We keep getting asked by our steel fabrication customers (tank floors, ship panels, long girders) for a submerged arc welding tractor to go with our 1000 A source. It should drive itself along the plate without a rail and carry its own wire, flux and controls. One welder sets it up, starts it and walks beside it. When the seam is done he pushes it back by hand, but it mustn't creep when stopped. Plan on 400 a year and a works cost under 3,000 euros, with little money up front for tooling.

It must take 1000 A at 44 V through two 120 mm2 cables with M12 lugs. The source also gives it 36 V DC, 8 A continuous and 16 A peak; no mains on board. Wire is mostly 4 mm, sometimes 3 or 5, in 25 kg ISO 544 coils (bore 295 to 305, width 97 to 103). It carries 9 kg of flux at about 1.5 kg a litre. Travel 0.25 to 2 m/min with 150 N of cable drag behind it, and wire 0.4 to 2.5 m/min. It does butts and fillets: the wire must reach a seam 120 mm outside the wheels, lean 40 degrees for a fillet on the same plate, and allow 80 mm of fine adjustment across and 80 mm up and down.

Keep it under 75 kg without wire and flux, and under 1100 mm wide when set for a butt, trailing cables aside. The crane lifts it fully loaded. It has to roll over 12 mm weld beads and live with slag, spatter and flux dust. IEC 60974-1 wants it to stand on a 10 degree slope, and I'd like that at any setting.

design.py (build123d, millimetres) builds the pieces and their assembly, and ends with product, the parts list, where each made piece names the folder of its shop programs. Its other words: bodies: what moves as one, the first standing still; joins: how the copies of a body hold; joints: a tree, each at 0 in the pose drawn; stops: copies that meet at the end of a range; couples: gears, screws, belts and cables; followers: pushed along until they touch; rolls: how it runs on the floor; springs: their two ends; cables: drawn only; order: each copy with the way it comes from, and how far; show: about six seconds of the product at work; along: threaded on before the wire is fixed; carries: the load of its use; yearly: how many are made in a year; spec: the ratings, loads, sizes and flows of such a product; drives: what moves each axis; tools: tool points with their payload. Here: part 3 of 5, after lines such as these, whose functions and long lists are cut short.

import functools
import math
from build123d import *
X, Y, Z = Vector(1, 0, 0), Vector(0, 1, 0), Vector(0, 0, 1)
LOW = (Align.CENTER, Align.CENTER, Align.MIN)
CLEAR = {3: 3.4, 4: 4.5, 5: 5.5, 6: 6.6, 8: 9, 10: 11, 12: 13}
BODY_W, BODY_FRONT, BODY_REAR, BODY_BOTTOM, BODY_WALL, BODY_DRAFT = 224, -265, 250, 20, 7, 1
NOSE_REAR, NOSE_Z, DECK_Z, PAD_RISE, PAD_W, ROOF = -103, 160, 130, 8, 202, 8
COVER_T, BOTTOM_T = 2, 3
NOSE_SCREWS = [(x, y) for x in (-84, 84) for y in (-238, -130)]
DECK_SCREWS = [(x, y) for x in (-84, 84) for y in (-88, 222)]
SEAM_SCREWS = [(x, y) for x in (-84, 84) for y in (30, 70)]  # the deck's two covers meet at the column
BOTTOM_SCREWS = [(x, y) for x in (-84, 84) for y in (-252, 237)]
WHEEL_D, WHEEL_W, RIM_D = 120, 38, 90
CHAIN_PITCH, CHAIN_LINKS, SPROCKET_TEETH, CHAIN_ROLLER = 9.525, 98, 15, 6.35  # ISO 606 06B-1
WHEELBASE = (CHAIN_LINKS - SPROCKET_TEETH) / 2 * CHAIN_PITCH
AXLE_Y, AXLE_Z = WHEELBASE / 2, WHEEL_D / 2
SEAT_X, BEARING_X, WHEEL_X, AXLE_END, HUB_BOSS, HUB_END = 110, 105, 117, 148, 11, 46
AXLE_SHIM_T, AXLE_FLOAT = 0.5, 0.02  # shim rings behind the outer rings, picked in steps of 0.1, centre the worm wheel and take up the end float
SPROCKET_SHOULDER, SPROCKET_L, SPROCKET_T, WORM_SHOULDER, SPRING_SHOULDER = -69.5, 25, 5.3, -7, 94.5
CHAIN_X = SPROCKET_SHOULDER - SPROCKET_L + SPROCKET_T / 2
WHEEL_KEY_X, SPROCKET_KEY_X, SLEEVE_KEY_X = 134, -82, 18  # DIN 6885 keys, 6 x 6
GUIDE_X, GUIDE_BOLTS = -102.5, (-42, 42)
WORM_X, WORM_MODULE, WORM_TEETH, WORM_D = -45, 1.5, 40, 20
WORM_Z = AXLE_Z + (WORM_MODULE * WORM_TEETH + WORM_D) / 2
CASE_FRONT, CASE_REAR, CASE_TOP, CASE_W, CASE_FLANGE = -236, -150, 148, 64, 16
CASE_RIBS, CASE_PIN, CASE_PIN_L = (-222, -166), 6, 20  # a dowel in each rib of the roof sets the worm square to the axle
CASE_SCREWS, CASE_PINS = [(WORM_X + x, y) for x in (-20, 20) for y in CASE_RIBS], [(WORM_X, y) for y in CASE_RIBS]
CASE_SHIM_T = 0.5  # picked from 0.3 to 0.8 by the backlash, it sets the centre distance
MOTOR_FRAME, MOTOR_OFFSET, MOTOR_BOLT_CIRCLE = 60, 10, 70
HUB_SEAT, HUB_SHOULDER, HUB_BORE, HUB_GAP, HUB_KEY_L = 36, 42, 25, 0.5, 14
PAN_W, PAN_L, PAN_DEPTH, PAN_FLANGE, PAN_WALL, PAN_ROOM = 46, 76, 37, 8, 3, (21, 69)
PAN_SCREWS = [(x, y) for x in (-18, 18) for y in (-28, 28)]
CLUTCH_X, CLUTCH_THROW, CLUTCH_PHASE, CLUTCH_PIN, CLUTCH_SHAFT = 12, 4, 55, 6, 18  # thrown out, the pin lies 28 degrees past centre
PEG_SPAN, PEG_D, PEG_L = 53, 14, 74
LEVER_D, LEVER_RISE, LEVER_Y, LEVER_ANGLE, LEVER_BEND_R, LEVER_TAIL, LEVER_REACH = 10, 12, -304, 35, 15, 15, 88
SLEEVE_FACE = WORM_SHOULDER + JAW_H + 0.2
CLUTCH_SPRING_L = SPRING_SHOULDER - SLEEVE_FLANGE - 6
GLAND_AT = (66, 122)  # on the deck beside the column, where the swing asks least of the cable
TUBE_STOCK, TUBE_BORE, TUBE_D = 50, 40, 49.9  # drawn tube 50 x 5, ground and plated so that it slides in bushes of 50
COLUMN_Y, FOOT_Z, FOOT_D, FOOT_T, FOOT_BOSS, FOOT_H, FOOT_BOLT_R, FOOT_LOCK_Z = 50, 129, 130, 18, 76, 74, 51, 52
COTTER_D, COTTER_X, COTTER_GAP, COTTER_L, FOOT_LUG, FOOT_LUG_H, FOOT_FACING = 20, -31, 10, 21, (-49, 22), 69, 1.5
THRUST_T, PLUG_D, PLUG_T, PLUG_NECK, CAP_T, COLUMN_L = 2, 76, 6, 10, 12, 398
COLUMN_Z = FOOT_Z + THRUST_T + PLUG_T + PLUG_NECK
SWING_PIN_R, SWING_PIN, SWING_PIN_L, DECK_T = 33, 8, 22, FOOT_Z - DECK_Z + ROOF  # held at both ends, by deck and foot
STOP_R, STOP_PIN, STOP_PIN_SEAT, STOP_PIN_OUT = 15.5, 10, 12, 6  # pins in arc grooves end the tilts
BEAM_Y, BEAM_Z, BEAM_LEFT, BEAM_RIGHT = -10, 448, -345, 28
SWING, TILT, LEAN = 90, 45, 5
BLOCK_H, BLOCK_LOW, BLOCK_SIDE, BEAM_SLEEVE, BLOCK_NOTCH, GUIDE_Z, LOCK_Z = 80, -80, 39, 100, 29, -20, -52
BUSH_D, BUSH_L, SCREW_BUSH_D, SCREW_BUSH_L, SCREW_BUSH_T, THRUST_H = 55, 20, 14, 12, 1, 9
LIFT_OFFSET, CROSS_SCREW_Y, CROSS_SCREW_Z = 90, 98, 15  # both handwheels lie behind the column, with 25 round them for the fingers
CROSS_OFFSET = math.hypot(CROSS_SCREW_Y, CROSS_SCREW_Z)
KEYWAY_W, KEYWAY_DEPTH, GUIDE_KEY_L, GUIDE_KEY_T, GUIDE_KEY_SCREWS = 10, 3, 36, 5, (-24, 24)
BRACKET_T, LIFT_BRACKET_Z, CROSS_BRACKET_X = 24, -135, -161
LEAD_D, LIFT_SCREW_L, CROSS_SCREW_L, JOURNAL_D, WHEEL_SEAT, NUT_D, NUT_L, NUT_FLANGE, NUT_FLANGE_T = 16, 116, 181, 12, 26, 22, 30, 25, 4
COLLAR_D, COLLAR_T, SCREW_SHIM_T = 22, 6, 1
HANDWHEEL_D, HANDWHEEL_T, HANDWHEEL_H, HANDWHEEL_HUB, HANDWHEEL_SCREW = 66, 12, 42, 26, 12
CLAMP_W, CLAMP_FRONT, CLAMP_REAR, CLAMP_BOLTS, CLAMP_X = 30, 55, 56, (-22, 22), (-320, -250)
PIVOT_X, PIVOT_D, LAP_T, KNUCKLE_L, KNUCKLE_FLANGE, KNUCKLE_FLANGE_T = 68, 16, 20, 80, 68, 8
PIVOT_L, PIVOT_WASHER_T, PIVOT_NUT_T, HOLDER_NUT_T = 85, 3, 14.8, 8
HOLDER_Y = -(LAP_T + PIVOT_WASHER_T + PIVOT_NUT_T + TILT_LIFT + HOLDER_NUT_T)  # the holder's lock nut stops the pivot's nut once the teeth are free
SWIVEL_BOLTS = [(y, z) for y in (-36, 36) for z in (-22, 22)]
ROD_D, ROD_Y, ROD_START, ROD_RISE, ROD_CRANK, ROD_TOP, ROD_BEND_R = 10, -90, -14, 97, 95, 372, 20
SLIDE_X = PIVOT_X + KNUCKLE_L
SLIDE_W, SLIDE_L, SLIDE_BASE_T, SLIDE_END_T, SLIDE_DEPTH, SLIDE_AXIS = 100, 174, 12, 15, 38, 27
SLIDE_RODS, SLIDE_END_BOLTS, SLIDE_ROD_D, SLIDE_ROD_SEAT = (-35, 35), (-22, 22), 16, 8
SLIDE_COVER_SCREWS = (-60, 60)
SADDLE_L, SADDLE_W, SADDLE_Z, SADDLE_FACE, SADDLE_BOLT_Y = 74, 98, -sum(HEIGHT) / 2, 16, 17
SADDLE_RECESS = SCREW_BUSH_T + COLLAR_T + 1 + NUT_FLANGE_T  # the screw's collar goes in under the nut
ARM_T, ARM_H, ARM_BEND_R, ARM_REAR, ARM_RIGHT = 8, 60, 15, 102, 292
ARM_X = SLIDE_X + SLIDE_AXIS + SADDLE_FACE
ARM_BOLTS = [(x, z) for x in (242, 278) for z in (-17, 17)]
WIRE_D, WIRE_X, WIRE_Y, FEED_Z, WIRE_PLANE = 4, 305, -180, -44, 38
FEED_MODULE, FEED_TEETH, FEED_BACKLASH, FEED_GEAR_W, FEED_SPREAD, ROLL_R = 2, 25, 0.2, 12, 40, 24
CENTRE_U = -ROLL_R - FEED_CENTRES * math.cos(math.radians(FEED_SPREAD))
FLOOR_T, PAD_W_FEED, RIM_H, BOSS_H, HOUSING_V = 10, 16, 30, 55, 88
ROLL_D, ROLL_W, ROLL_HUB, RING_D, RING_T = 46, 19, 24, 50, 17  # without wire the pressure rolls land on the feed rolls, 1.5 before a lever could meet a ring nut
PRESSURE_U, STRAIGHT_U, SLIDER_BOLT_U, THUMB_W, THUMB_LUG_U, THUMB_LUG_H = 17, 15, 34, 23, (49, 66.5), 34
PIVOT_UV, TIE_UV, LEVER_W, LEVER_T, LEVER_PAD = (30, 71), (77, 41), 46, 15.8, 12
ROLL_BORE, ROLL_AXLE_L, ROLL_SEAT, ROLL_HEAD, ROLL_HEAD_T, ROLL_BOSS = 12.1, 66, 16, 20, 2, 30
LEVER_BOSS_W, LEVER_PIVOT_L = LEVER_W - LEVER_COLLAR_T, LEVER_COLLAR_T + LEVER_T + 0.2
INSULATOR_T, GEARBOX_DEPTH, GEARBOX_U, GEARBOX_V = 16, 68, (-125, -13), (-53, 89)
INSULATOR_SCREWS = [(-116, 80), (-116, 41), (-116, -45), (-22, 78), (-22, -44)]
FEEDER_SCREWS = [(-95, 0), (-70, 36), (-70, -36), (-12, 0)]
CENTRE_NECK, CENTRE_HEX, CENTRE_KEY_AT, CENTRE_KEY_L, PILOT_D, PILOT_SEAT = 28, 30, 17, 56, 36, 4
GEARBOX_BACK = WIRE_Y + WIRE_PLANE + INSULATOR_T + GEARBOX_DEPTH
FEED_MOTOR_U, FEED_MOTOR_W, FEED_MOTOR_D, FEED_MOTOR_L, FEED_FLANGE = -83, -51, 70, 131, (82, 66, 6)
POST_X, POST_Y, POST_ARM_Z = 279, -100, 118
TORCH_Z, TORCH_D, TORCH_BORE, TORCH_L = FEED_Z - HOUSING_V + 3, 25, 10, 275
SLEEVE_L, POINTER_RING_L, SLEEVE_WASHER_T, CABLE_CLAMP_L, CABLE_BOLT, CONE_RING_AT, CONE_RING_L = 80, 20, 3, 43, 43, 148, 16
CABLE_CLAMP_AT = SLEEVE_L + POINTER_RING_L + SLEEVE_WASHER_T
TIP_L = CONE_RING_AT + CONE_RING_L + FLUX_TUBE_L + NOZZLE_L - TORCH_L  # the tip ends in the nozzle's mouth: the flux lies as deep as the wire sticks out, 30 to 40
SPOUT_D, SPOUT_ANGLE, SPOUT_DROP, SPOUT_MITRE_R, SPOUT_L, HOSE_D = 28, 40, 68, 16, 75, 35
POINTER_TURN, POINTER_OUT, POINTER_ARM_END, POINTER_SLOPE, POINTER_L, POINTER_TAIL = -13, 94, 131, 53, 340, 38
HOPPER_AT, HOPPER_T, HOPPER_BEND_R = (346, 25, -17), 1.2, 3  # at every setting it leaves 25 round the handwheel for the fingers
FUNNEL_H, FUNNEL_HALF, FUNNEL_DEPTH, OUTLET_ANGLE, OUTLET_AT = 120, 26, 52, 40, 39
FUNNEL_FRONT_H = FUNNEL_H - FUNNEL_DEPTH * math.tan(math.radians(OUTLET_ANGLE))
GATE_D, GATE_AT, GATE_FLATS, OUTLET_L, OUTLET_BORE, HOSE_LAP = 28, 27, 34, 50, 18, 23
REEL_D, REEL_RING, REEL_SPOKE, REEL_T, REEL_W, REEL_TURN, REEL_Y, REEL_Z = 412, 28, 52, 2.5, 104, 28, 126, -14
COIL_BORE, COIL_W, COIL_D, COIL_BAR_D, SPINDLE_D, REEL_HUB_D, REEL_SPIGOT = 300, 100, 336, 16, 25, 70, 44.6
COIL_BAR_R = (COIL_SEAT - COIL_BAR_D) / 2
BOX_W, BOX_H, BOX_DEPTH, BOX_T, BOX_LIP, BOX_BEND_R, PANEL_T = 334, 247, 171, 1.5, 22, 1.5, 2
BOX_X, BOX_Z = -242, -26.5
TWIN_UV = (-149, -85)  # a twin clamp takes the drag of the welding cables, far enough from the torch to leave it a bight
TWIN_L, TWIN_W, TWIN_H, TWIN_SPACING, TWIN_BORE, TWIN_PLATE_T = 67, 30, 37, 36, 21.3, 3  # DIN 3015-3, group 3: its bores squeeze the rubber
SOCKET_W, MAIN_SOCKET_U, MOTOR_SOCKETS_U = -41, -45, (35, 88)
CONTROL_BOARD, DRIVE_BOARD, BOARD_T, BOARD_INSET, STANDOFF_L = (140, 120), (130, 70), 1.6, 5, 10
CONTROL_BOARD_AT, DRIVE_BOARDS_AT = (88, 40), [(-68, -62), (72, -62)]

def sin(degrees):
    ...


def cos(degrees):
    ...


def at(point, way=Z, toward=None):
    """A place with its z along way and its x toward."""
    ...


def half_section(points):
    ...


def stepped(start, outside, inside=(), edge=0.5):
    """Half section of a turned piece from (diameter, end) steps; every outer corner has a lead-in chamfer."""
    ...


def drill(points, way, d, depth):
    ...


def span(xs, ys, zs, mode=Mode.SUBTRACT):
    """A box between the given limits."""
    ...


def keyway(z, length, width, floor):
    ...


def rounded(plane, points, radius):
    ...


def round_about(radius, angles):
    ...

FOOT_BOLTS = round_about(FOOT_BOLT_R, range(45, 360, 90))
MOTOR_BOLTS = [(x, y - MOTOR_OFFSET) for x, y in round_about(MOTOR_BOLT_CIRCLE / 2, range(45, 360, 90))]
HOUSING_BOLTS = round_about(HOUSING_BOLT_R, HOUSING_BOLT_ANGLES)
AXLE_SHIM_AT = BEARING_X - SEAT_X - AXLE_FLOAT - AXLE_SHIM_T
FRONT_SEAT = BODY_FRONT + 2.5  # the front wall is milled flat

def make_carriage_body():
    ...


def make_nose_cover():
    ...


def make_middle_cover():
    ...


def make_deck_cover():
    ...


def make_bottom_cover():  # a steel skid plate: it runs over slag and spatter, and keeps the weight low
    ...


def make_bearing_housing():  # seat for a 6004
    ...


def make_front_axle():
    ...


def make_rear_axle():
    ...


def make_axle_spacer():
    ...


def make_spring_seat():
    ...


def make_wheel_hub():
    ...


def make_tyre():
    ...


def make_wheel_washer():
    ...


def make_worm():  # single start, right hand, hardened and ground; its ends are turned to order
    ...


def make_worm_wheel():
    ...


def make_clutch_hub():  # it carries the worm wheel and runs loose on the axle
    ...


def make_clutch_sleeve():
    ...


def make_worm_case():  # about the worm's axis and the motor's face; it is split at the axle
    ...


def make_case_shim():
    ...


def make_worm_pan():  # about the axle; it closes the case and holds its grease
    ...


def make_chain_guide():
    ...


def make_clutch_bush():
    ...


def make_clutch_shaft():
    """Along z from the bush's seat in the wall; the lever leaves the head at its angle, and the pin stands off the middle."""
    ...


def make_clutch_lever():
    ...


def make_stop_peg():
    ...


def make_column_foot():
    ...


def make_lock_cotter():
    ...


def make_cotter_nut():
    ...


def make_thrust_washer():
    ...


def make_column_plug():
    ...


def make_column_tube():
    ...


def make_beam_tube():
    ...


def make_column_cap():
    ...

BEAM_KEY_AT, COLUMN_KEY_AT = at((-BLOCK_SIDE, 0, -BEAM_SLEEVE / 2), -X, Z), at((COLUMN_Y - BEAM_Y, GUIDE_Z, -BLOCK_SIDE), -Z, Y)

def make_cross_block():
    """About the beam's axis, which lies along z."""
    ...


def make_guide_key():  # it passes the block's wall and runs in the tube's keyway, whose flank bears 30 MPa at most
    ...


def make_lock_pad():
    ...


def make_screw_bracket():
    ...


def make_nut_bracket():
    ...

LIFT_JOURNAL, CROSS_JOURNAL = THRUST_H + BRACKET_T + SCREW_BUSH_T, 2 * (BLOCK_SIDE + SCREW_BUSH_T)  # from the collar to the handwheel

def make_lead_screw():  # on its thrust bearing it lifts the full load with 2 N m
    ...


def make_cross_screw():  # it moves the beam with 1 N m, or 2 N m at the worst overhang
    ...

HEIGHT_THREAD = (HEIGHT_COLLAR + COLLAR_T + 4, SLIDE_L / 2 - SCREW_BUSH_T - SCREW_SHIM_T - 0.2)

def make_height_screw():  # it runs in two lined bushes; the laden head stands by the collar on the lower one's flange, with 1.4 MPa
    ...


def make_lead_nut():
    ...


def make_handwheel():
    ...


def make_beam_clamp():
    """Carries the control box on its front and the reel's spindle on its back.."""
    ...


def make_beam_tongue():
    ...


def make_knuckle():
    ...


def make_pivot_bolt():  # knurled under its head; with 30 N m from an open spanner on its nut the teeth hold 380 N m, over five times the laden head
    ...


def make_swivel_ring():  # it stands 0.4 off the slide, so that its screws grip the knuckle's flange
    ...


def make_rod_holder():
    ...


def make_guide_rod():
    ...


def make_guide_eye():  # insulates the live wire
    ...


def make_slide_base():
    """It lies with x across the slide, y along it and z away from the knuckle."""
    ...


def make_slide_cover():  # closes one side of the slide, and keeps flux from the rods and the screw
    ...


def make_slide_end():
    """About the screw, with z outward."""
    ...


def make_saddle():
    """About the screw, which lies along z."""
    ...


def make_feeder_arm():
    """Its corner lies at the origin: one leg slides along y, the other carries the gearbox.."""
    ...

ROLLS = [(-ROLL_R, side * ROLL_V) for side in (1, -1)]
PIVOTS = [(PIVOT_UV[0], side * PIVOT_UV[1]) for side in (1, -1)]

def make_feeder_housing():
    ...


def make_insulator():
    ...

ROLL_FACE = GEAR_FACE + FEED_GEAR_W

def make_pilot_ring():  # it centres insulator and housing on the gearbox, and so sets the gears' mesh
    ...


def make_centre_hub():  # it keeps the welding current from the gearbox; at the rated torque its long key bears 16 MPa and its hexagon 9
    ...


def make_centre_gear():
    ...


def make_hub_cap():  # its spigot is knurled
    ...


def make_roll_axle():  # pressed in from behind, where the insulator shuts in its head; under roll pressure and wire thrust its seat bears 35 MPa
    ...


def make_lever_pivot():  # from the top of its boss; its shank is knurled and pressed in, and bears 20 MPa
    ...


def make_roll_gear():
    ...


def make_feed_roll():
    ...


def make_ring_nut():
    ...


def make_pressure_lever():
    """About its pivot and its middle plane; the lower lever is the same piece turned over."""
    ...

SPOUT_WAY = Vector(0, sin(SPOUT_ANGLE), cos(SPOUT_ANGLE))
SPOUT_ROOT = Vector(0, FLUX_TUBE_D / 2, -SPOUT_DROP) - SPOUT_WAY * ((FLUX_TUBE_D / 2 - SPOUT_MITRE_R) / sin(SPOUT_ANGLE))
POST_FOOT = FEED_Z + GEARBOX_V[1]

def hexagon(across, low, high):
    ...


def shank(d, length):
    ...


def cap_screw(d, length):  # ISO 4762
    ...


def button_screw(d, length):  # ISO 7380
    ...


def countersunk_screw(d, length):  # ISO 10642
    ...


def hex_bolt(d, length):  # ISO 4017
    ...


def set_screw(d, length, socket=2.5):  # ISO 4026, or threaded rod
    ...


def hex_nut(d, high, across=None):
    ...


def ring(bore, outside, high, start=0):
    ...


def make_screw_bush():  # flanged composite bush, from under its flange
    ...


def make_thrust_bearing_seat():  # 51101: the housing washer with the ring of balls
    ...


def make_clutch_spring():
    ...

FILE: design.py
BEARINGS = {6000: (10, 26, 8), 6002: (15, 32, 9), 6004: (20, 42, 12), 6200: (10, 30, 9)}


def inner_ring(size):
    bore, outside, width = BEARINGS[size]
    return ring(bore, bore + 0.32 * (outside - bore), width)


def outer_ring(size):
    bore, outside, width = BEARINGS[size]
    seal, race = bore / 2 + 0.16 * (outside - bore) + 0.05, outside / 2 - 0.14 * (outside - bore)
    with BuildPart() as part:
        revolve(half_section([(seal, 0.3), (race, 0.3), (race, 0), (outside / 2, 0), (outside / 2, width), (race, width), (race, width - 0.3), (seal, width - 0.3)]), Axis.Z)
    return part.part


def dowel(d, length):  # ISO 2338, and lengths of ground shaft and of wire
    with BuildPart() as pin:
        revolve(stepped(0, [(d, length)]), Axis.Z)
    return pin.part


def parallel_key(width, length):  # DIN 6885 A
    with BuildPart() as key:
        with BuildSketch():
            SlotOverall(length, width)
        extrude(amount=width)
    return key.part


def thumb_screw(d, length, head):
    with BuildPart() as screw:
        revolve(stepped(0, [(head * 0.6, head * 0.35), (head, head * 0.65)]), Axis.Z)
        shank(d, length)
    return screw.part


def make_wing_screw():  # DIN 316, M8
    d, reach, high = 8, 19.5, 20
    wing = [(0.5 * d, 0.2 * d), (reach, 0.75 * high), (0.72 * reach, high)]
    with BuildPart() as screw:
        Cone(d, 0.8 * d, 1.3 * d, align=LOW)
        extrude(rounded(Plane.XZ, wing + [(0, d)] + [(-x, z) for x, z in wing[::-1]], 0.2 * d), 0.2 * d, both=True)
        shank(d, 16)
    return screw.part


def clinch_nut(d, hole, outside):
    with BuildPart() as nut:
        revolve(stepped(-0.9, [(hole, 0), (outside, 2)], [(d, 2)], edge=0), Axis.Z)
    return nut.part


def make_twin_clamp_half():  # the cables run along y
    with BuildPart() as half:
        with BuildSketch():
            RectangleRounded(TWIN_L, TWIN_W, 2)
        extrude(amount=TWIN_H / 2)
        drill([(side * TWIN_SPACING / 2, -TWIN_W / 2, TWIN_H / 2) for side in (-1, 1)], Y, TWIN_BORE, TWIN_W)
        drill([(0, 0, 0)], Z, CLEAR[8], TWIN_H / 2)
    return half.part


def make_twin_clamp_plate():
    with BuildPart() as plate:
        with BuildSketch():
            RectangleRounded(TWIN_L - 2, TWIN_W - 1, 2)
            Circle(CLEAR[8] / 2, mode=Mode.SUBTRACT)
        extrude(amount=TWIN_PLATE_T)
    return plate.part


def make_tube_plug():  # its ribs as they lie squeezed in the tube
    ribs = [step for z in (4, 9, 14) for step in ((37, z), (TUBE_BORE + 0.06, z + 2))]
    with BuildPart() as plug:
        revolve(stepped(-4, [(TUBE_STOCK, 0), *ribs], [(0, 0), (33, 16)], edge=0.4), Axis.Z)
    return plug.part


def make_lifting_eye():
    with BuildPart() as eye:
        Cone(12, 7, 12, align=LOW)
        with Locations(Location((0, 0, 31), (90, 0, 0))):
            Torus(24, 4)
        shank(12, 20)
    return eye.part


def clamping_lever(length):
    with BuildPart() as lever:
        for x, z, w, h in [(0, 22, 13.6, 11), (23, 27, 12, 9), (51, 38, 14, 9.6), (78, 42.6, 15, 8.8)]:
            with BuildSketch(Plane((x, 0, z), x_dir=Y, z_dir=X)):
                Ellipse(w / 2, h / 2)
        loft()
        revolve(half_section([(0, 0), (8, 0), (8, 8), (11, 8), (9.7, 29.5), (8, 31), (0, 31)]), Axis.Z)
        shank(10, length)
    return lever.part


def make_cable_gland():
    with BuildPart() as gland:
        revolve(stepped(-8, [(16, 0), (15, 5.5), (21, 20), (16, 25)]), Axis.Z)
        hexagon(19, 0, 3.5)
        drill([(0, 0, -8)], Z, 9, 40)
    return gland.part


SPROCKET_R = CHAIN_PITCH / 2 / sin(180 / SPROCKET_TEETH)


def make_sprocket():
    with BuildPart() as sprocket:
        with BuildSketch(Plane.XY.offset(-SPROCKET_T / 2)):
            Circle(SPROCKET_R + 1.9)
            with PolarLocations(SPROCKET_R, SPROCKET_TEETH):
                Circle(CHAIN_ROLLER / 2 + 0.05, mode=Mode.SUBTRACT)
                Polygon((-1.2, -2.95), (3, -4.6), (3, 4.6), (-1.2, 2.95), align=None, mode=Mode.SUBTRACT)
        extrude(amount=SPROCKET_T)
        Cylinder(17, SPROCKET_L - SPROCKET_T / 2, align=LOW)
        drill([(0, 0, -5)], Z, 20, 30)
        span((0, 12.8), (-3, 3), (-5, 30))
    return sprocket.part


def make_chain():
    """The plates of the links, as two closed rows, and the rollers between them."""
    run, wrap = WHEELBASE / CHAIN_PITCH, SPROCKET_TEETH / 2
    pins = []
    for s in range(CHAIN_LINKS // 2):
        turn = max(s - run, 0) * 180 / wrap
        pins.append((min(s, run) * CHAIN_PITCH + SPROCKET_R * sin(turn), SPROCKET_R * cos(turn)))
    with BuildPart() as chain:
        with BuildSketch(Plane.XY.offset(-5.4)):
            with Locations((WHEELBASE / 2, 0)):
                SlotCenterToCenter(WHEELBASE, 2 * SPROCKET_R + 8.26)
                SlotCenterToCenter(WHEELBASE, 2 * SPROCKET_R - 8.26, mode=Mode.SUBTRACT)
        extrude(amount=10.8)
        Box(3 * WHEELBASE, 100, 5.72, mode=Mode.SUBTRACT)
        with Locations(*pins, *[(WHEELBASE - x, -y) for x, y in pins]):
            Cylinder(CHAIN_ROLLER / 2, 6)
    return chain.part


def make_travel_motor():
    """From the gearhead's face, about its output shaft."""
    with BuildPart() as motor:
        with BuildSketch():
            with Locations((0, -MOTOR_OFFSET)):
                RectangleRounded(MOTOR_FRAME, MOTOR_FRAME, 4)
        extrude(amount=49)
        with Locations((0, -MOTOR_OFFSET, 49)):
            Cylinder(MOTOR_FRAME / 2 - 0.5, 84, align=LOW)
            Cylinder(14, 90, align=LOW)
        drill([(x, y, 0) for x, y in MOTOR_BOLTS], Z, CLEAR[4], 49)
        drill([(0, 0, 0)], Z, 26, 1.5)
        drill([(0, 0, 0)], Z, 8.1, 14)
    return motor.part


def make_travel_motor_shaft():
    with BuildPart() as shaft:
        revolve(stepped(-24, [(7.98, 13.9)]), Axis.Z)
        span((-5, 5), (-5, -3), (-25, -4))
    return shaft.part


GEARBOX_FACE = -INSULATOR_T
GEARBOX_BOLTS = [(x - WIRE_X, SADDLE_Z + z - FEED_Z) for x, z in ARM_BOLTS]
POST_UW = (POST_X - WIRE_X, WIRE_Y + WIRE_PLANE - POST_Y)
MOTOR_TOP = GEARBOX_V[1] + FEED_MOTOR_L
FEED_FLANGE_SCREWS = [(FEED_MOTOR_U + i * (FEED_FLANGE[0] / 2 - 6), GEARBOX_V[1] + FEED_FLANGE[2], FEED_MOTOR_W + j * (FEED_FLANGE[1] / 2 - 6)) for i in (-1, 1) for j in (-1, 1)]
FEED_MOTOR_GLAND = at((FEED_MOTOR_U - FEED_MOTOR_D / 2 - 8, MOTOR_TOP - 10, FEED_MOTOR_W), (0, -cos(25), -sin(25)))


def make_feed_motor():
    """Upright motor on a two-stage worm gearbox, in the feeder's coordinates."""
    back, (left, right), (low, high) = GEARBOX_FACE - GEARBOX_DEPTH, GEARBOX_U, GEARBOX_V
    with BuildPart() as motor:
        extrude(rounded(Plane.XY.offset(back), [(left, low), (right, low), (right, high), (left, high)], 4), GEARBOX_DEPTH, dir=Z)
        span((left - 1, left + 3), (low - 1, 38), (back - 1, GEARBOX_FACE - 6))
        with Locations(at((left + 3, 0, FEED_MOTOR_W - 2), -X)):  # bearing cap of the middle shaft
            Cylinder(30, 11, align=LOW)
            Cylinder(10, 22, align=LOW)
            with Locations(*[(x, y, 11) for x, y in round_about(23, range(45, 360, 90))]):
                Cylinder(3.5, 3, align=LOW)
        with Locations(at((FEED_MOTOR_U, high, FEED_MOTOR_W), Y)):
            Cylinder(FEED_MOTOR_D / 2 - 0.5, FEED_MOTOR_L, align=LOW)
            Cylinder(20, FEED_MOTOR_L + 15, align=LOW)
        with BuildSketch(Plane((FEED_MOTOR_U, high, FEED_MOTOR_W), x_dir=X, z_dir=Y)):  # the motor's flange
            RectangleRounded(*FEED_FLANGE[:2], 4)
        extrude(amount=FEED_FLANGE[2])
        drill(FEED_FLANGE_SCREWS, -Y, 4, 12)
        with Locations(at((FEED_MOTOR_U, MOTOR_TOP - 13, FEED_MOTOR_W), Z)):  # brush caps
            Cylinder(9, FEED_MOTOR_D + 8)
        with Locations(at((FEED_MOTOR_U, MOTOR_TOP - 10, FEED_MOTOR_W), -X)):  # elbow gland for the cable
            Cylinder(7.5, FEED_MOTOR_D / 2 + 16, align=LOW)
        with Locations(FEED_MOTOR_GLAND):
            Cylinder(7, 14, align=LOW)
        drill([(CENTRE_U, 0, GEARBOX_FACE)], -Z, 20.1, 26)
        drill([(CENTRE_U, 0, GEARBOX_FACE)], -Z, PILOT_D, PILOT_SEAT)
        drill([(u, v, GEARBOX_FACE) for u, v in INSULATOR_SCREWS], -Z, 5, 14)
        drill([(u, v, back) for u, v in GEARBOX_BOLTS], Z, 8, 16)
        drill([(POST_UW[0], high, POST_UW[1])], -Y, 16, 24)
    return motor.part


def make_feed_motor_shaft():
    with BuildPart() as shaft:
        revolve(stepped(GEARBOX_FACE - 25.9, [(20, GEARBOX_FACE + 1), (14.98, 48)], [(0, 30), (6, 48)]), Axis.Z)
        extrude(keyway(CENTRE_KEY_AT, CENTRE_KEY_L, 5, 4.5), 5, mode=Mode.SUBTRACT)
    return shaft.part


def make_cable_lug():
    with BuildPart() as lug:
        with BuildSketch():
            with Locations((4, 0)):
                RectangleRounded(44, 30, 6)
            Circle(CLEAR[12] / 2, mode=Mode.SUBTRACT)
        extrude(amount=5)
        with Locations(at((23, 0, 10), X)):
            Cylinder(10, 36, align=LOW)
        drill([(59, 0, 10)], -X, 15.5, 30)
    return lug.part


def make_sense_fuse():  # a ring terminal with a fuse holder on it, for the arc voltage lead
    with BuildPart() as fuse:
        with BuildSketch():
            Circle(12)
            Rectangle(28, 8, align=(Align.MIN, Align.CENTER))
            Circle(CLEAR[12] / 2, mode=Mode.SUBTRACT)
        extrude(amount=1)
        with Locations(at((24, 0, 5.2), X)):
            Cylinder(5, 36, align=LOW)
    return fuse.part


def cable_tie(d):
    """Drawn tight into the rubber of two cables that run along z, side by side in x."""
    with BuildPart() as tie:
        with BuildSketch():
            SlotCenterToCenter(d, d + 1.8)
            with Locations((d + 2.5, 0)):
                Rectangle(5, 6)
            SlotCenterToCenter(d, d - 0.8, mode=Mode.SUBTRACT)
        extrude(amount=2.4, both=True)
    return tie.part


def make_hose_clip():
    with BuildPart() as clip:
        revolve(stepped(-4.5, [(HOSE_D + 1.6, 4.5)], [(HOSE_D, 4.5)], edge=0), Axis.Z)
        span((HOSE_D / 2 + 0.3, HOSE_D / 2 + 8), (-8, 8), (-4.5, 4.5), Mode.ADD)
    return clip.part


def make_flux_hose(low, high):
    """From the spout of the flux cone to that of the hopper, both given as places."""
    ends = [(place.position, place.z_axis.direction) for place in (low, high)]
    (a, u), (b, v) = ends
    with BuildPart() as hose:
        with BuildLine() as path:
            Line(a, a + u * HOSE_LAP)
            Spline(a + u * HOSE_LAP, b + v * HOSE_LAP, tangents=(u, -v))
            Line(b + v * HOSE_LAP, b)
        with BuildSketch(Plane(a, z_dir=u)):
            Circle(HOSE_D / 2)
            Circle(SPOUT_D / 2, mode=Mode.SUBTRACT)
        sweep(path=path.wire())
    return hose.part


def make_meter():
    with BuildPart() as meter:
        extrude(rounded(Plane.XY, [(-39.5, -21.5), (39.5, -21.5), (39.5, 21.5), (-39.5, 21.5)], 1.5), 3, dir=Z)
        extrude(rounded(Plane.XY, [(-37.8, -19.5), (37.8, -19.5), (37.8, 19.5), (-37.8, 19.5)], 1), 24, dir=-Z)
        span((-32, 32), (-15, 15), (2, 4))
        for side in (-1, 1):  # spring catches
            span(sorted((side * 37, side * 38.5)), (-5, 5), (-8, -PANEL_T), Mode.ADD)
    return meter.part


def make_meter_digits():
    with BuildPart() as digits:
        with BuildSketch(Plane.XY.offset(2)):
            with GridLocations(15, 0, 3, 1):
                Rectangle(11, 20)
            with Locations((0, -9.8)):
                Rectangle(41, 0.4)
            with GridLocations(15, 8.6, 3, 2):
                Rectangle(5.4, 5.8, mode=Mode.SUBTRACT)
        extrude(amount=0.6)
    return digits.part


def make_potentiometer():
    with BuildPart() as pot:
        revolve(stepped(-10, [(24, 0), (8, 8), (6, 20)], edge=0.3), Axis.Z)
        span((-10, 10), (-22, -8), (-4, -2), Mode.ADD)
        span((11, 11.9), (-1, 1), (-1, 1.5), Mode.ADD)
    return pot.part


def make_knob():
    with BuildPart() as knob:
        revolve(half_section([(8, 0), (15.5, 0), (15.5, 3), (11, 8), (10, 22), (0, 22), (0, 17.5), (3, 17.5), (3, 6), (8, 6)]), Axis.Z)
        with Locations((0, 0, 9)):
            with PolarLocations(11.3, 12):
                Cylinder(1.3, 15, align=LOW, mode=Mode.SUBTRACT)
    return knob.part


def make_button_barrel():
    with BuildPart() as barrel:
        revolve(half_section([(0, -18), (11, -18), (11, 0), (14.75, 0), (14.75, 8.8), (13.2, 11), (12.6, 11), (12.6, 5), (0, 5)]), Axis.Z)
    return barrel.part


def make_stop_button():  # mushroom head, from the floor of its barrel
    with BuildPart() as button:
        revolve(stepped(0, [(25, 11), (40, 24)], edge=2), Axis.Z)
    return button.part


def make_contact_block():
    with BuildPart() as block:
        span((-15, 15), (-20, 20), (-24, -14), Mode.ADD)
        span((-14.8, -5.2), (-19, 19), (-52, -24), Mode.ADD)
        drill([(0, 0, -14)], -Z, 22, 4)
        drill([(-10, y, -52) for y in (-14, 14)], Z, 6.6, 4)
    return block.part


def make_toggle_switch():
    with BuildPart() as switch:
        span((-9.5, 9.5), (-14.5, 14.5), (-20, 0), Mode.ADD)
        Cylinder(6, 12, align=LOW)
        with Locations((0, 0, 11)):
            Cone(2, 3, 15.5, align=LOW)
        with Locations((0, 0, 26.5)):
            Sphere(3.1)
        with Locations((0, 0, -24)):
            with GridLocations(10.5, 9.5, 2, 3):
                Box(6.3, 0.8, 8)
    return switch.part


def make_socket(d):
    """A GX panel socket; the plug comes from +z, and the key lies at +y."""
    with BuildPart() as socket:
        revolve(stepped(-12, [(d - 3, -2.5), (d + 4, 0), (d, 13)], [(0, 1), (d - 3, 13)], edge=0.3), Axis.Z)
        span((-1.1, 1.1), (0, d / 2 - 0.9), (1, 14))
    return socket.part


def make_plug(d, cable):
    with BuildPart() as plug:
        revolve(stepped(4, [(d + 4, 20), (d + 1, 48), (cable + 6, 62)], [(d, 13.1), (0, 30), (cable, 62)], edge=0.6), Axis.Z)
        with Locations((0, 0, 1.1)):
            Cylinder(d / 2 - 1.7, 13, align=LOW)
        span((-0.9, 0.9), (0, d / 2 - 1.1), (1.1, 14), Mode.ADD)
        for side in (-1, 1):  # cable clamp
            span(sorted((side * (cable / 2 + 1), side * (d / 2 + 1))), (-2.5, 2.5), (54, 60), Mode.ADD)
    return plug.part


# ---------------------------------------------------------------- places

SIDES = (-1, 1)
FRONT_AXLE, REAR_AXLE = at((0, -AXLE_Y, AXLE_Z), X, Z), at((0, AXLE_Y, AXLE_Z), X, -Z)
AXLES = (FRONT_AXLE, REAR_AXLE)
HOUSINGS = [at((side * SEAT_X, y, AXLE_Z), side * X, Z) for y in (-AXLE_Y, AXLE_Y) for side in SIDES]
WHEELS = [place * at((0, 0, side * WHEEL_X), side * Z, X) for place in AXLES for side in SIDES]

WORM = at((WORM_X, CASE_FRONT + 6, WORM_Z), Y, -Z)
WORM_BEARINGS = (WORM, WORM * Pos(0, 0, 71))
WORM_PAN = Pos(WORM_X, -AXLE_Y, AXLE_Z)
TRAVEL_MOTOR = at((WORM_X, CASE_REAR, WORM_Z), Y, -X)
LEVER_WAY = Vector(cos(LEVER_ANGLE), 0, sin(LEVER_ANGLE))
CLUTCH = at((CLUTCH_X, FRONT_SEAT, AXLE_Z), -Y, LEVER_WAY)
CLUTCH_PIN_AT = Vector(CLUTCH_X - CLUTCH_THROW * cos(CLUTCH_PHASE), -AXLE_Y - 19.5, AXLE_Z - CLUTCH_THROW * sin(CLUTCH_PHASE))
COLUMN = Pos(0, COLUMN_Y, 0)
BEAM = Pos(0, BEAM_Y, BEAM_Z)
HEAD = BEAM * Rot(-LEAN, 0, 0)
UP, BACK = HEAD.z_axis.direction, HEAD.y_axis.direction
COTTERS = [at((COTTER_X, COLUMN_Y, FOOT_Z + FOOT_LOCK_Z), side * Y, X) for side in (1, -1)]
BLOCK = BEAM * at((0, 0, 0), X, Y)
GUIDE_KEYS = [BLOCK * COLUMN_KEY_AT, BLOCK * BEAM_KEY_AT]
TUBE_BUSHES = [COLUMN * at((0, 0, BEAM_Z + z), way) for z, way in ((BLOCK_LOW, Z), (BLOCK_H / 2, -Z))] + [BEAM * at((x, 0, 0), way) for x, way in ((-BEAM_SLEEVE, X), (0, -X))]
LOCKS = [at((0, COLUMN_Y, BEAM_Z + LOCK_Z), X, Y - Z), BEAM * at((-BEAM_SLEEVE / 2, 0, 0), Z, -X)]
BRACKETS = [at((0, COLUMN_Y, BEAM_Z + LIFT_BRACKET_Z), Z, Y), BEAM * at((CROSS_BRACKET_X, 0, 0), X, (0, CROSS_SCREW_Y, CROSS_SCREW_Z))]
THRUST_BEARING = BRACKETS[0] * Pos(LIFT_OFFSET, 0, 0)
SCREW_BUSHES = [THRUST_BEARING * at((0, 0, -BRACKET_T), -Z)] + [BEAM * at((side * BLOCK_SIDE, CROSS_SCREW_Y, CROSS_SCREW_Z), side * X, Z) for side in SIDES]
LEAD_SCREWS = [THRUST_BEARING * Pos(0, 0, THRUST_H), SCREW_BUSHES[1] * Pos(0, 0, SCREW_BUSH_T)]
SLIDE = HEAD * at((SLIDE_X, 0, 0), X, Y)
HEIGHT_SCREW = HEAD * Pos(SLIDE_X + SLIDE_AXIS, 0, 0)
SLIDE_ENDS = [HEIGHT_SCREW * at((0, 0, side * SLIDE_L / 2), side * Z, -side * Y) for side in SIDES]
HEIGHT_BUSHES = [place * at((0, 0, 0), -Z) for place in SLIDE_ENDS]
SLIDE_COVERS = [SLIDE * at((side * SLIDE_W / 2, 0, SLIDE_DEPTH / 2), side * X, Z) for side in SIDES]
SADDLE = HEIGHT_SCREW * Pos(0, 0, SADDLE_Z)
LEAD_NUTS = [Pos(0, COLUMN_Y + LIFT_OFFSET, BEAM_Z + BLOCK_LOW), BRACKETS[1] * at((CROSS_OFFSET, 0, 0), -Z), SADDLE * Pos(0, 0, SADDLE_RECESS - SADDLE_L / 2)]
HANDWHEELS = [place * at((0, 0, -journal - 0.1), -Z, X) for place, journal in zip(LEAD_SCREWS, (LIFT_JOURNAL, CROSS_JOURNAL))] + [
    HEIGHT_SCREW * at((0, 0, side * (SLIDE_L / 2 + SLIDE_END_T + 1)), side * Z, X) for side in SIDES]
CLAMPS = [HEAD * at((x, 0, 0), X, Y) for x in CLAMP_X]
KNUCKLE = BEAM * Pos(PIVOT_X, 0, 0)
GUIDE_EYE = KNUCKLE * Pos(-ROD_CRANK, ROD_Y, ROD_TOP) * Rot(0, 0, -25)
FEED = HEAD * at((WIRE_X, WIRE_Y + WIRE_PLANE, FEED_Z), -Y, X)
CENTRE = FEED * Pos(CENTRE_U, 0, 0)
ROLL_PLACES = [FEED * Location((u, v, 0), (0, 0, 2 * math.copysign(FEED_SPREAD, v) + 180 - 180 / FEED_TEETH)) for u, v in ROLLS]
LEVER_MIDDLE = LEVER_W + 0.1 + LEVER_T / 2
LEVERS = [FEED * at((u, v, LEVER_MIDDLE), math.copysign(1, v) * Z, X) for u, v in PIVOTS]
ROLL_ENDS = [place * Pos(0, 0, ROLL_AXLE_L) for place in ROLL_PLACES]
LEVER_ENDS = [FEED * Pos(u, v, LEVER_BOSS_W + LEVER_PIVOT_L) for u, v in PIVOTS]
PRESSURE_ROLLS = [FEED * Pos(PRESSURE_U, v, WIRE_PLANE - 4.5) for _, v in ROLLS]
STRAIGHTENER = FEED * Pos(STRAIGHT_U, 0, WIRE_PLANE - 4)
TIE = FEED * at((TIE_UV[0], 0, LEVER_MIDDLE), Y, X)
TIE_SEAT = TIE_UV[1] + LEVER_PAD / 2
TORCH = HEAD * Pos(WIRE_X, WIRE_Y, TORCH_Z)
POINTER_RING = TORCH * Location((0, 0, -SLEEVE_L - POINTER_RING_L / 2), (0, 0, POINTER_TURN))
POINTER = POINTER_RING * at((0, 0, 0), X, (0, -sin(POINTER_SLOPE), -cos(POINTER_SLOPE)))
CABLE_CLAMP = TORCH * Pos(0, 0, -CABLE_CLAMP_AT)
LUGS = [CABLE_CLAMP * at((-CABLE_BOLT, side * 10, -CABLE_CLAMP_L / 2), side * Y, -X) for side in SIDES]
SENSE_FUSE = LUGS[1] * Location((0, 0, 5), (0, 0, 40))
CONE = TORCH * Pos(0, 0, -CONE_RING_AT - CONE_RING_L)
SPOUT = CONE * at(SPOUT_ROOT, SPOUT_WAY, (0, cos(SPOUT_ANGLE), -sin(SPOUT_ANGLE)))
HOPPER = HEAD * Pos(*HOPPER_AT)
HOPPER_FLOOR = HOPPER * at((0, OUTLET_AT * cos(OUTLET_ANGLE), -FUNNEL_FRONT_H - OUTLET_AT * sin(OUTLET_ANGLE)), (0, -sin(OUTLET_ANGLE), -cos(OUTLET_ANGLE)), X)
OUTLET = HOPPER_FLOOR * Pos(0, 0, HOPPER_T)
GATE = OUTLET * at((0, 0, GATE_AT), X, Z)
HOSE_ENDS = (SPOUT * Pos(0, 0, SPOUT_L - HOSE_LAP), OUTLET * Pos(0, 0, OUTLET_L + 28 - HOSE_LAP))
HOPPER_PAD = HEAD * at((POST_X, HOPPER_AT[1] - HOPPER_T, POST_ARM_Z), -Y, Z)
POST = HEAD * at((POST_X, POST_Y, POST_FOOT), Z, Y)
REEL = HEAD * at((CLAMP_X[0], REEL_Y, REEL_Z), Y, (cos(REEL_TURN), 0, sin(REEL_TURN)))
COIL_SAG = math.sqrt(((COIL_BORE - COIL_BAR_D) / 2) ** 2 - COIL_BAR_R ** 2 / 2) - COIL_BAR_R * cos(45)  # the coil hangs on the two upper bars
COIL = REEL * Pos(-COIL_SAG * cos(45), COIL_SAG * sin(45), REEL_T + REEL_W - COIL_W)
BOX = HEAD * at((BOX_X, -CLAMP_FRONT - BOX_DEPTH, BOX_Z), -Y, X)
BOARDS = [BOX * Pos(u, v, STANDOFF_L - BOX_DEPTH) for u, v in [CONTROL_BOARD_AT, *DRIVE_BOARDS_AT]]
SOCKETS = [BOX * at((u, BOX_T - BOX_H / 2, SOCKET_W), -Y, X) for u in (MAIN_SOCKET_U, *MOTOR_SOCKETS_U)]
TWIN_CLAMP = BOX * at((*TWIN_UV, -BOX_DEPTH), -Z, Y)
WELDING_TIES = [at((142, -204, 227), (-10, 2.5, 5), (0, -1, 0)), at((30, -86, 368), (-10, 6, 2.5), (0, -1, -1))]
MOTOR_TIES = [at((-16, -297, 183), (0.4, 1, 1.3), X), at((14, -122, 340), (0.2, 1, 0.2), X)]
WIRE_L = 2 * HOUSING_V + TORCH_L + TIP_L + 18


def on_panel(places, w):
    return [BOX * Pos(u, v, w) for u, v in places]


def copies(places, piece):
    return [place * piece for place in places]


if __name__ == "__main__":
    assembly = Compound(children=[
        Location() * make_carriage_body(),  # Carriage body-1
        Pos(0, 0, NOSE_Z) * make_nose_cover(),  # Nose cover-1
        Pos(0, 0, DECK_Z) * make_middle_cover(),  # Middle cover-1
        Pos(0, 0, DECK_Z) * make_deck_cover(),  # Deck cover-1
        Pos(0, 0, BODY_BOTTOM - BOTTOM_T) * make_bottom_cover(),  # Bottom cover-1
        *copies([Pos(x, y, z + COVER_T) for places, z in ((NOSE_SCREWS, NOSE_Z), (DECK_SCREWS + SEAM_SCREWS, DECK_Z)) for x, y in places], button_screw(4, 10)),  # Cover screw
        *copies([at((x, y, BODY_BOTTOM - BOTTOM_T), -Z) for x, y in BOTTOM_SCREWS], button_screw(5, 12)),  # Bottom screw
        *copies(HOUSINGS, make_bearing_housing()),  # Bearing housing
        *copies([place * Pos(x, y, WHEEL_X - SEAT_X) for place in HOUSINGS for x, y in HOUSING_BOLTS], countersunk_screw(6, 16)),  # Housing screw
        *copies(HOUSINGS, ring(30.1, 41.9, AXLE_SHIM_T, AXLE_SHIM_AT)),  # Axle shim
        *copies([place * Pos(0, 0, BEARING_X - SEAT_X) for place in HOUSINGS], outer_ring(6004)),  # Axle bearing outer
        *copies([place * Pos(0, 0, BEARING_X - SEAT_X) for place in HOUSINGS], inner_ring(6004)),  # Axle bearing inner
        FRONT_AXLE * make_front_axle(),  # Front axle-1
        REAR_AXLE * make_rear_axle(),  # Rear axle-1
        *copies([place * Pos(0, 0, -BEARING_X) for place in AXLES], make_axle_spacer()),  # Axle spacer
        *copies([place * at((6.5, 0, SPROCKET_KEY_X), X, Z) for place in AXLES], parallel_key(6, 20)),  # Sprocket key
        *copies([place * Pos(0, 0, CHAIN_X) for place in AXLES], make_sprocket()),  # Sprocket
        at((CHAIN_X, -AXLE_Y, AXLE_Z), X, Y) * make_chain(),  # Chain-1
        at((GUIDE_X, 0, AXLE_Z), X, Y) * make_chain_guide(),  # Chain guide-1
        *copies([at((-SEAT_X, y, AXLE_Z), -X) for y in GUIDE_BOLTS], hex_bolt(8, 25)),  # Guide bolt
        *copies([place * at((6.5, 0, WHEEL_KEY_X - WHEEL_X), X, Z) for place in WHEELS], parallel_key(6, 25)),  # Wheel key
        *copies(WHEELS, make_wheel_hub()),  # Wheel hub
        *copies([place * Pos(0, 0, HUB_BOSS + WHEEL_W / 2) for place in WHEELS], make_tyre()),  # Tyre
        *copies([place * Pos(0, 0, HUB_END) for place in WHEELS], make_wheel_washer()),  # Wheel washer
        *copies([place * Pos(0, 0, HUB_END + 4) for place in WHEELS], ring(8.1, 14.8, 2)),  # Wheel lock washer
        *copies([place * Pos(0, 0, HUB_END + 6) for place in WHEELS], hex_bolt(8, 35)),  # Wheel bolt
        FRONT_AXLE * make_clutch_hub(),  # Clutch hub-1
        *copies([FRONT_AXLE * at((0, 0, x), way) for x, way in ((SPROCKET_SHOULDER + 0.6, Z), (WORM_SHOULDER - 0.5, -Z))], ring(22.03, HUB_BORE, 20)),  # Hub bush
        FRONT_AXLE * at((HUB_SEAT / 2 - 3.5, 0, WORM_X), X, Z) * parallel_key(6, HUB_KEY_L),  # Hub key-1
        FRONT_AXLE * Pos(0, 0, WORM_X) * make_worm_wheel(),  # Worm wheel-1
        FRONT_AXLE * at((9, 0, SLEEVE_KEY_X), X, Z) * parallel_key(6, 32),  # Sleeve key-1
        FRONT_AXLE * Pos(0, 0, SLEEVE_FACE) * make_clutch_sleeve(),  # Clutch sleeve-1
        FRONT_AXLE * Pos(0, 0, SPRING_SHOULDER - CLUTCH_SPRING_L) * make_clutch_spring(),  # Clutch spring-1
        FRONT_AXLE * Pos(0, 0, SPRING_SHOULDER) * make_spring_seat(),  # Spring seat-1
        Pos(WORM_X, CASE_REAR, WORM_Z) * make_worm_case(),  # Worm case-1
        *copies([Pos(x, y, CASE_TOP - CASE_SHIM_T - CASE_PIN_L / 2) for x, y in CASE_PINS], dowel(CASE_PIN, CASE_PIN_L)),  # Case pin
        Pos(0, 0, CASE_TOP - CASE_SHIM_T) * make_case_shim(),  # Case shim-1
        *copies([Pos(x, y, NOSE_Z) for x, y in CASE_SCREWS], cap_screw(6, 25)),  # Case screw
        WORM_PAN * make_worm_pan(),  # Worm pan-1
        *copies([WORM_PAN * at((x, y, -PAN_FLANGE), -Z) for x, y in PAN_SCREWS], cap_screw(4, 16)),  # Pan screw
        WORM * make_worm(),  # Worm-1
        WORM_BEARINGS[0] * outer_ring(6000),  # Worm front bearing outer-1
        WORM_BEARINGS[0] * inner_ring(6000),  # Worm front bearing inner-1
        WORM_BEARINGS[1] * outer_ring(6002),  # Worm rear bearing outer-1
        WORM_BEARINGS[1] * inner_ring(6002),  # Worm rear bearing inner-1
        WORM * at((8, 0, 60), X) * set_screw(5, 5),  # Worm set screw-1
        TRAVEL_MOTOR * make_travel_motor(),  # Travel motor-1
        TRAVEL_MOTOR * make_travel_motor_shaft(),  # Travel motor shaft-1
        *copies([TRAVEL_MOTOR * Pos(x, y, 49) for x, y in MOTOR_BOLTS], cap_screw(4, 60)),  # Motor screw
        at((CLUTCH_X, FRONT_SEAT, AXLE_Z), -Y, -Z) * make_clutch_bush(),  # Clutch bush-1
        at((CLUTCH_X, FRONT_SEAT - 13, AXLE_Z - 23.5), -Z) * set_screw(5, 16),  # Bush screw-1
        at((CLUTCH_X, FRONT_SEAT - 13, AXLE_Z - 18), -Z) * hex_nut(5, 4.7),  # Bush nut-1
        CLUTCH * make_clutch_shaft(),  # Clutch shaft-1
        at(CLUTCH_PIN_AT, -Y) * dowel(CLUTCH_PIN, 28),  # Clutch pin-1
        at((CLUTCH_X, LEVER_Y, AXLE_Z), -Y, X) * make_clutch_lever(),  # Clutch lever-1
        at((CLUTCH_X, LEVER_Y - 13, AXLE_Z), -Y) * set_screw(6, 8),  # Lever screw-1
        *copies([at((CLUTCH_X + side * PEG_SPAN, FRONT_SEAT, AXLE_Z), -Y) for side in SIDES], make_stop_peg()),  # Stop peg
        Pos(*GLAND_AT, DECK_Z + COVER_T) * make_cable_gland(),  # Cable gland-1

        COLUMN * Pos(0, 0, FOOT_Z) * make_column_foot(),  # Column foot-1
        *copies([COLUMN * Pos(x, y, FOOT_Z + FOOT_T) for x, y in FOOT_BOLTS], hex_bolt(10, 35)),  # Foot bolt
        *copies([COLUMN * at((x, y, DECK_Z - ROOF), -Z) for x, y in FOOT_BOLTS], hex_nut(10, 8.4)),  # Foot nut
        COLUMN * Pos(0, 0, FOOT_Z) * make_thrust_washer(),  # Thrust washer-1
        COLUMN * Pos(0, SWING_PIN_R, FOOT_Z - DECK_T) * dowel(SWING_PIN, SWING_PIN_L),  # Swing pin-1
        COLUMN * Pos(0, 0, COLUMN_Z) * make_column_plug(),  # Column plug-1
        COLUMN * at((0, 0, COLUMN_Z), Z, -X) * make_column_tube(),  # Column tube-1
        COLUMN * Pos(0, 0, COLUMN_Z + COLUMN_L) * make_column_cap(),  # Column cap-1
        COLUMN * Location((0, 0, COLUMN_Z + COLUMN_L + CAP_T), (0, 0, -20)) * make_lifting_eye(),  # Lifting eye-1
        *copies([place * Pos(0, 0, TUBE_D / 2) for place in LOCKS], make_lock_pad()),  # Lock pad
        *copies([place * Pos(0, 0, TUBE_D / 2 + 23) for place in LOCKS], clamping_lever(20)),  # Clamping lever
        COTTERS[0] * make_lock_cotter(),  # Lock cotter-1
        COTTERS[1] * make_cotter_nut(),  # Cotter nut-1
        COTTERS[0] * Pos(0, 0, COTTER_GAP / 2 + COTTER_L) * clamping_lever(50),  # Swing lever-1
        BLOCK * make_cross_block(),  # Cross block-1
        *copies(TUBE_BUSHES, ring(TUBE_STOCK, BUSH_D, BUSH_L)),  # Tube bush
        *copies(GUIDE_KEYS, make_guide_key()),  # Guide key
        *copies([place * Pos(u, 0, GUIDE_KEY_T) for place in GUIDE_KEYS for u in GUIDE_KEY_SCREWS], button_screw(5, 16)),  # Key screw
        BRACKETS[0] * make_screw_bracket(),  # Screw bracket-1
        BRACKETS[1] * make_nut_bracket(),  # Nut bracket-1
        *copies([place * at((-13, 42, -BRACKET_T / 2), -X) for place in BRACKETS], cap_screw(8, 25)),  # Bracket screw
        *copies(SCREW_BUSHES + HEIGHT_BUSHES, make_screw_bush()),  # Screw bush
        THRUST_BEARING * make_thrust_bearing_seat(),  # Thrust bearing seat-1
        THRUST_BEARING * ring(JOURNAL_D, 26, 2.8, THRUST_H - 2.8),  # Thrust bearing washer-1
        LEAD_SCREWS[0] * make_lead_screw(),  # Lead screw-1
        LEAD_SCREWS[1] * make_cross_screw(),  # Cross screw-1
        *copies(LEAD_NUTS, make_lead_nut()),  # Lead nut
        *copies(HANDWHEELS, make_handwheel()),  # Handwheel
        *copies([place * at((HANDWHEEL_HUB / 2, 0, HANDWHEEL_SCREW), X) for place in HANDWHEELS], set_screw(6, 8)),  # Handwheel screw
        BEAM * at((BEAM_LEFT, 0, 0), X, -Y) * make_beam_tube(),  # Beam tube-1
        BEAM * at((BEAM_LEFT, 0, 0), X) * make_tube_plug(),  # Tube plug-1
        *copies(CLAMPS, make_beam_clamp()),  # Beam clamp
        *copies([place * at((14, -44.5, 0), X) for place in CLAMPS], cap_screw(8, 25)),  # Clamp screw
        KNUCKLE * at((0, 0, 0), X, Y) * make_beam_tongue(),  # Beam tongue-1
        KNUCKLE * at((0, 0, 0), X, -Y) * make_knuckle(),  # Knuckle-1
        *copies([KNUCKLE * at((STOP_R, STOP_PIN_SEAT, 0), -Y), SLIDE * Pos(-STOP_R, 0, -STOP_PIN_OUT)], dowel(STOP_PIN, STOP_PIN_SEAT + STOP_PIN_OUT)),  # Tilt pin
        KNUCKLE * at((0, LAP_T, 0), Y) * make_pivot_bolt(),  # Pivot bolt-1
        KNUCKLE * at((0, -LAP_T, 0), -Y) * ring(17, 30, PIVOT_WASHER_T),  # Pivot washer-1
        KNUCKLE * at((0, -LAP_T - PIVOT_WASHER_T, 0), -Y) * hex_nut(16, PIVOT_NUT_T),  # Pivot nut-1
        KNUCKLE * at((0, HOLDER_Y, 0), Y) * hex_nut(16, HOLDER_NUT_T),  # Holder nut-1
        KNUCKLE * at((0, HOLDER_Y, 0), -Y, Z) * make_rod_holder(),  # Rod holder-1
        KNUCKLE * at((0, ROD_Y, 0), -Y, X) * make_guide_rod(),  # Guide rod-1
        GUIDE_EYE * make_guide_eye(),  # Guide eye-1
        KNUCKLE * at((0, ROD_Y - 13, 0), -Y) * set_screw(6, 8),  # Rod screw-1
        GUIDE_EYE * at((13, 0, -12), X) * set_screw(4, 8),  # Eye screw-1

        SLIDE * Pos(0, 0, -KNUCKLE_FLANGE_T) * make_swivel_ring(),  # Swivel ring-1
        *copies([SLIDE * at((y, z, -KNUCKLE_FLANGE_T - 6), -Z) for y, z in SWIVEL_BOLTS], cap_screw(8, 25)),  # Swivel screw
        SLIDE * make_slide_base(),  # Slide base-1
        *copies(SLIDE_ENDS, make_slide_end()),  # Slide end
        *copies([place * Pos(x, SLIDE_BASE_T / 2 - SLIDE_AXIS, SLIDE_END_T) for place in SLIDE_ENDS for x in SLIDE_END_BOLTS], cap_screw(6, 25)),  # End screw
        *copies([HEIGHT_SCREW * Pos(0, y, -SLIDE_L / 2 - SLIDE_ROD_SEAT) for y in SLIDE_RODS], dowel(SLIDE_ROD_D, SLIDE_L + 2 * SLIDE_ROD_SEAT)),  # Slide rod
        *copies(SLIDE_COVERS, make_slide_cover()),  # Slide cover
        *copies([place * Pos((SLIDE_BASE_T - SLIDE_DEPTH) / 2, y, COVER_T) for place in SLIDE_COVERS for y in SLIDE_COVER_SCREWS], button_screw(4, 10)),  # Slide cover screw
        HEIGHT_SCREW * make_height_screw(),  # Height screw-1
        HEIGHT_SCREW * ring(JOURNAL_D + 0.1, 18, SCREW_SHIM_T, HEIGHT_THREAD[1]),  # Screw shim-1
        SADDLE * make_saddle(),  # Saddle-1
        *copies([SADDLE * at((0, y, side * SADDLE_L / 2), -side * Z) for side in SIDES for y in SLIDE_RODS], ring(SLIDE_ROD_D + 0.06, SLIDE_ROD_D + 2, 20)),  # Slide bush
        HEAD * Pos(ARM_X, GEARBOX_BACK, SADDLE_Z) * make_feeder_arm(),  # Feeder arm-1
        HEAD * at((ARM_X + ARM_T, SADDLE_BOLT_Y, SADDLE_Z), X) * ring(10.5, 30, 2.5),  # Arm washer-1
        HEAD * at((ARM_X + ARM_T + 2.5, SADDLE_BOLT_Y, SADDLE_Z), X) * hex_bolt(10, 25),  # Arm bolt-1
        *copies([HEAD * at((x, GEARBOX_BACK + ARM_T, SADDLE_Z + z), Y) for x, z in ARM_BOLTS], cap_screw(8, 20)),  # Gearbox screw

        FEED * make_feed_motor(),  # Feed motor-1
        CENTRE * make_feed_motor_shaft(),  # Feed motor shaft-1
        *copies([FEED * at(point, Y) for point in FEED_FLANGE_SCREWS], button_screw(4, 10)),  # Feed motor screw
        FEED * make_insulator(),  # Insulator-1
        *copies([FEED * Pos(u, v, -8) for u, v in INSULATOR_SCREWS], cap_screw(5, 16)),  # Insulator screw
        FEED * make_feeder_housing(),  # Feeder housing-1
        *copies([FEED * Pos(u, v, FLOOR_T - 2) for u, v in FEEDER_SCREWS], cap_screw(6, 20)),  # Feeder screw
        CENTRE * make_pilot_ring(),  # Pilot ring-1
        CENTRE * at((4.5, 0, CENTRE_KEY_AT), X, Z) * parallel_key(5, CENTRE_KEY_L),  # Centre key-1
        CENTRE * make_centre_hub(),  # Centre hub-1
        CENTRE * make_centre_gear(),  # Centre gear-1
        CENTRE * Pos(0, 0, 50) * ring(6.4, 20, 3),  # Centre washer-1
        CENTRE * Pos(0, 0, 53) * ring(6.1, 11.8, 1.6),  # Centre lock washer-1
        CENTRE * Pos(0, 0, 54.6) * cap_screw(6, 16),  # Centre screw-1
        CENTRE * Pos(0, 0, 66) * make_hub_cap(),  # Hub cap-1
        *copies(ROLL_PLACES, make_roll_gear()),  # Roll gear
        *copies([place * at((ROLL_HUB / 2 - 2.5, 0, ROLL_FACE + 10), X, Z) for place in ROLL_PLACES], parallel_key(4, 10)),  # Roll key
        *copies([place * Pos(0, 0, WIRE_PLANE) for place in ROLL_PLACES], make_feed_roll()),  # Feed roll
        *copies([place * Pos(0, 0, ROLL_FACE + ROLL_W) for place in ROLL_PLACES], make_ring_nut()),  # Ring nut
        *copies(ROLL_PLACES, make_roll_axle()),  # Roll axle
        *copies(ROLL_ENDS, ring(6.4, 20, 3)),  # Roll washer
        *copies([place * Pos(0, 0, 3) for place in ROLL_ENDS], cap_screw(6, 16)),  # Roll screw
        *copies(LEVERS, make_pressure_lever()),  # Pressure lever

        *copies([FEED * Pos(u, v, LEVER_BOSS_W) for u, v in PIVOTS], make_lever_pivot()),  # Lever pivot
        *copies(LEVER_ENDS, ring(5.3, 15, 1.2)),  # Lever washer
        *copies([place * Pos(0, 0, 1.2) for place in LEVER_ENDS], button_screw(5, 10)),  # Lever end screw
        *copies(PRESSURE_ROLLS, outer_ring(6200)),  # Pressure roll outer
        *copies(PRESSURE_ROLLS, inner_ring(6200)),  # Pressure roll inner
        *copies([place * at((0, 0, 0), -Z) for place in PRESSURE_ROLLS], button_screw(10, 25)),  # Pressure roll screw
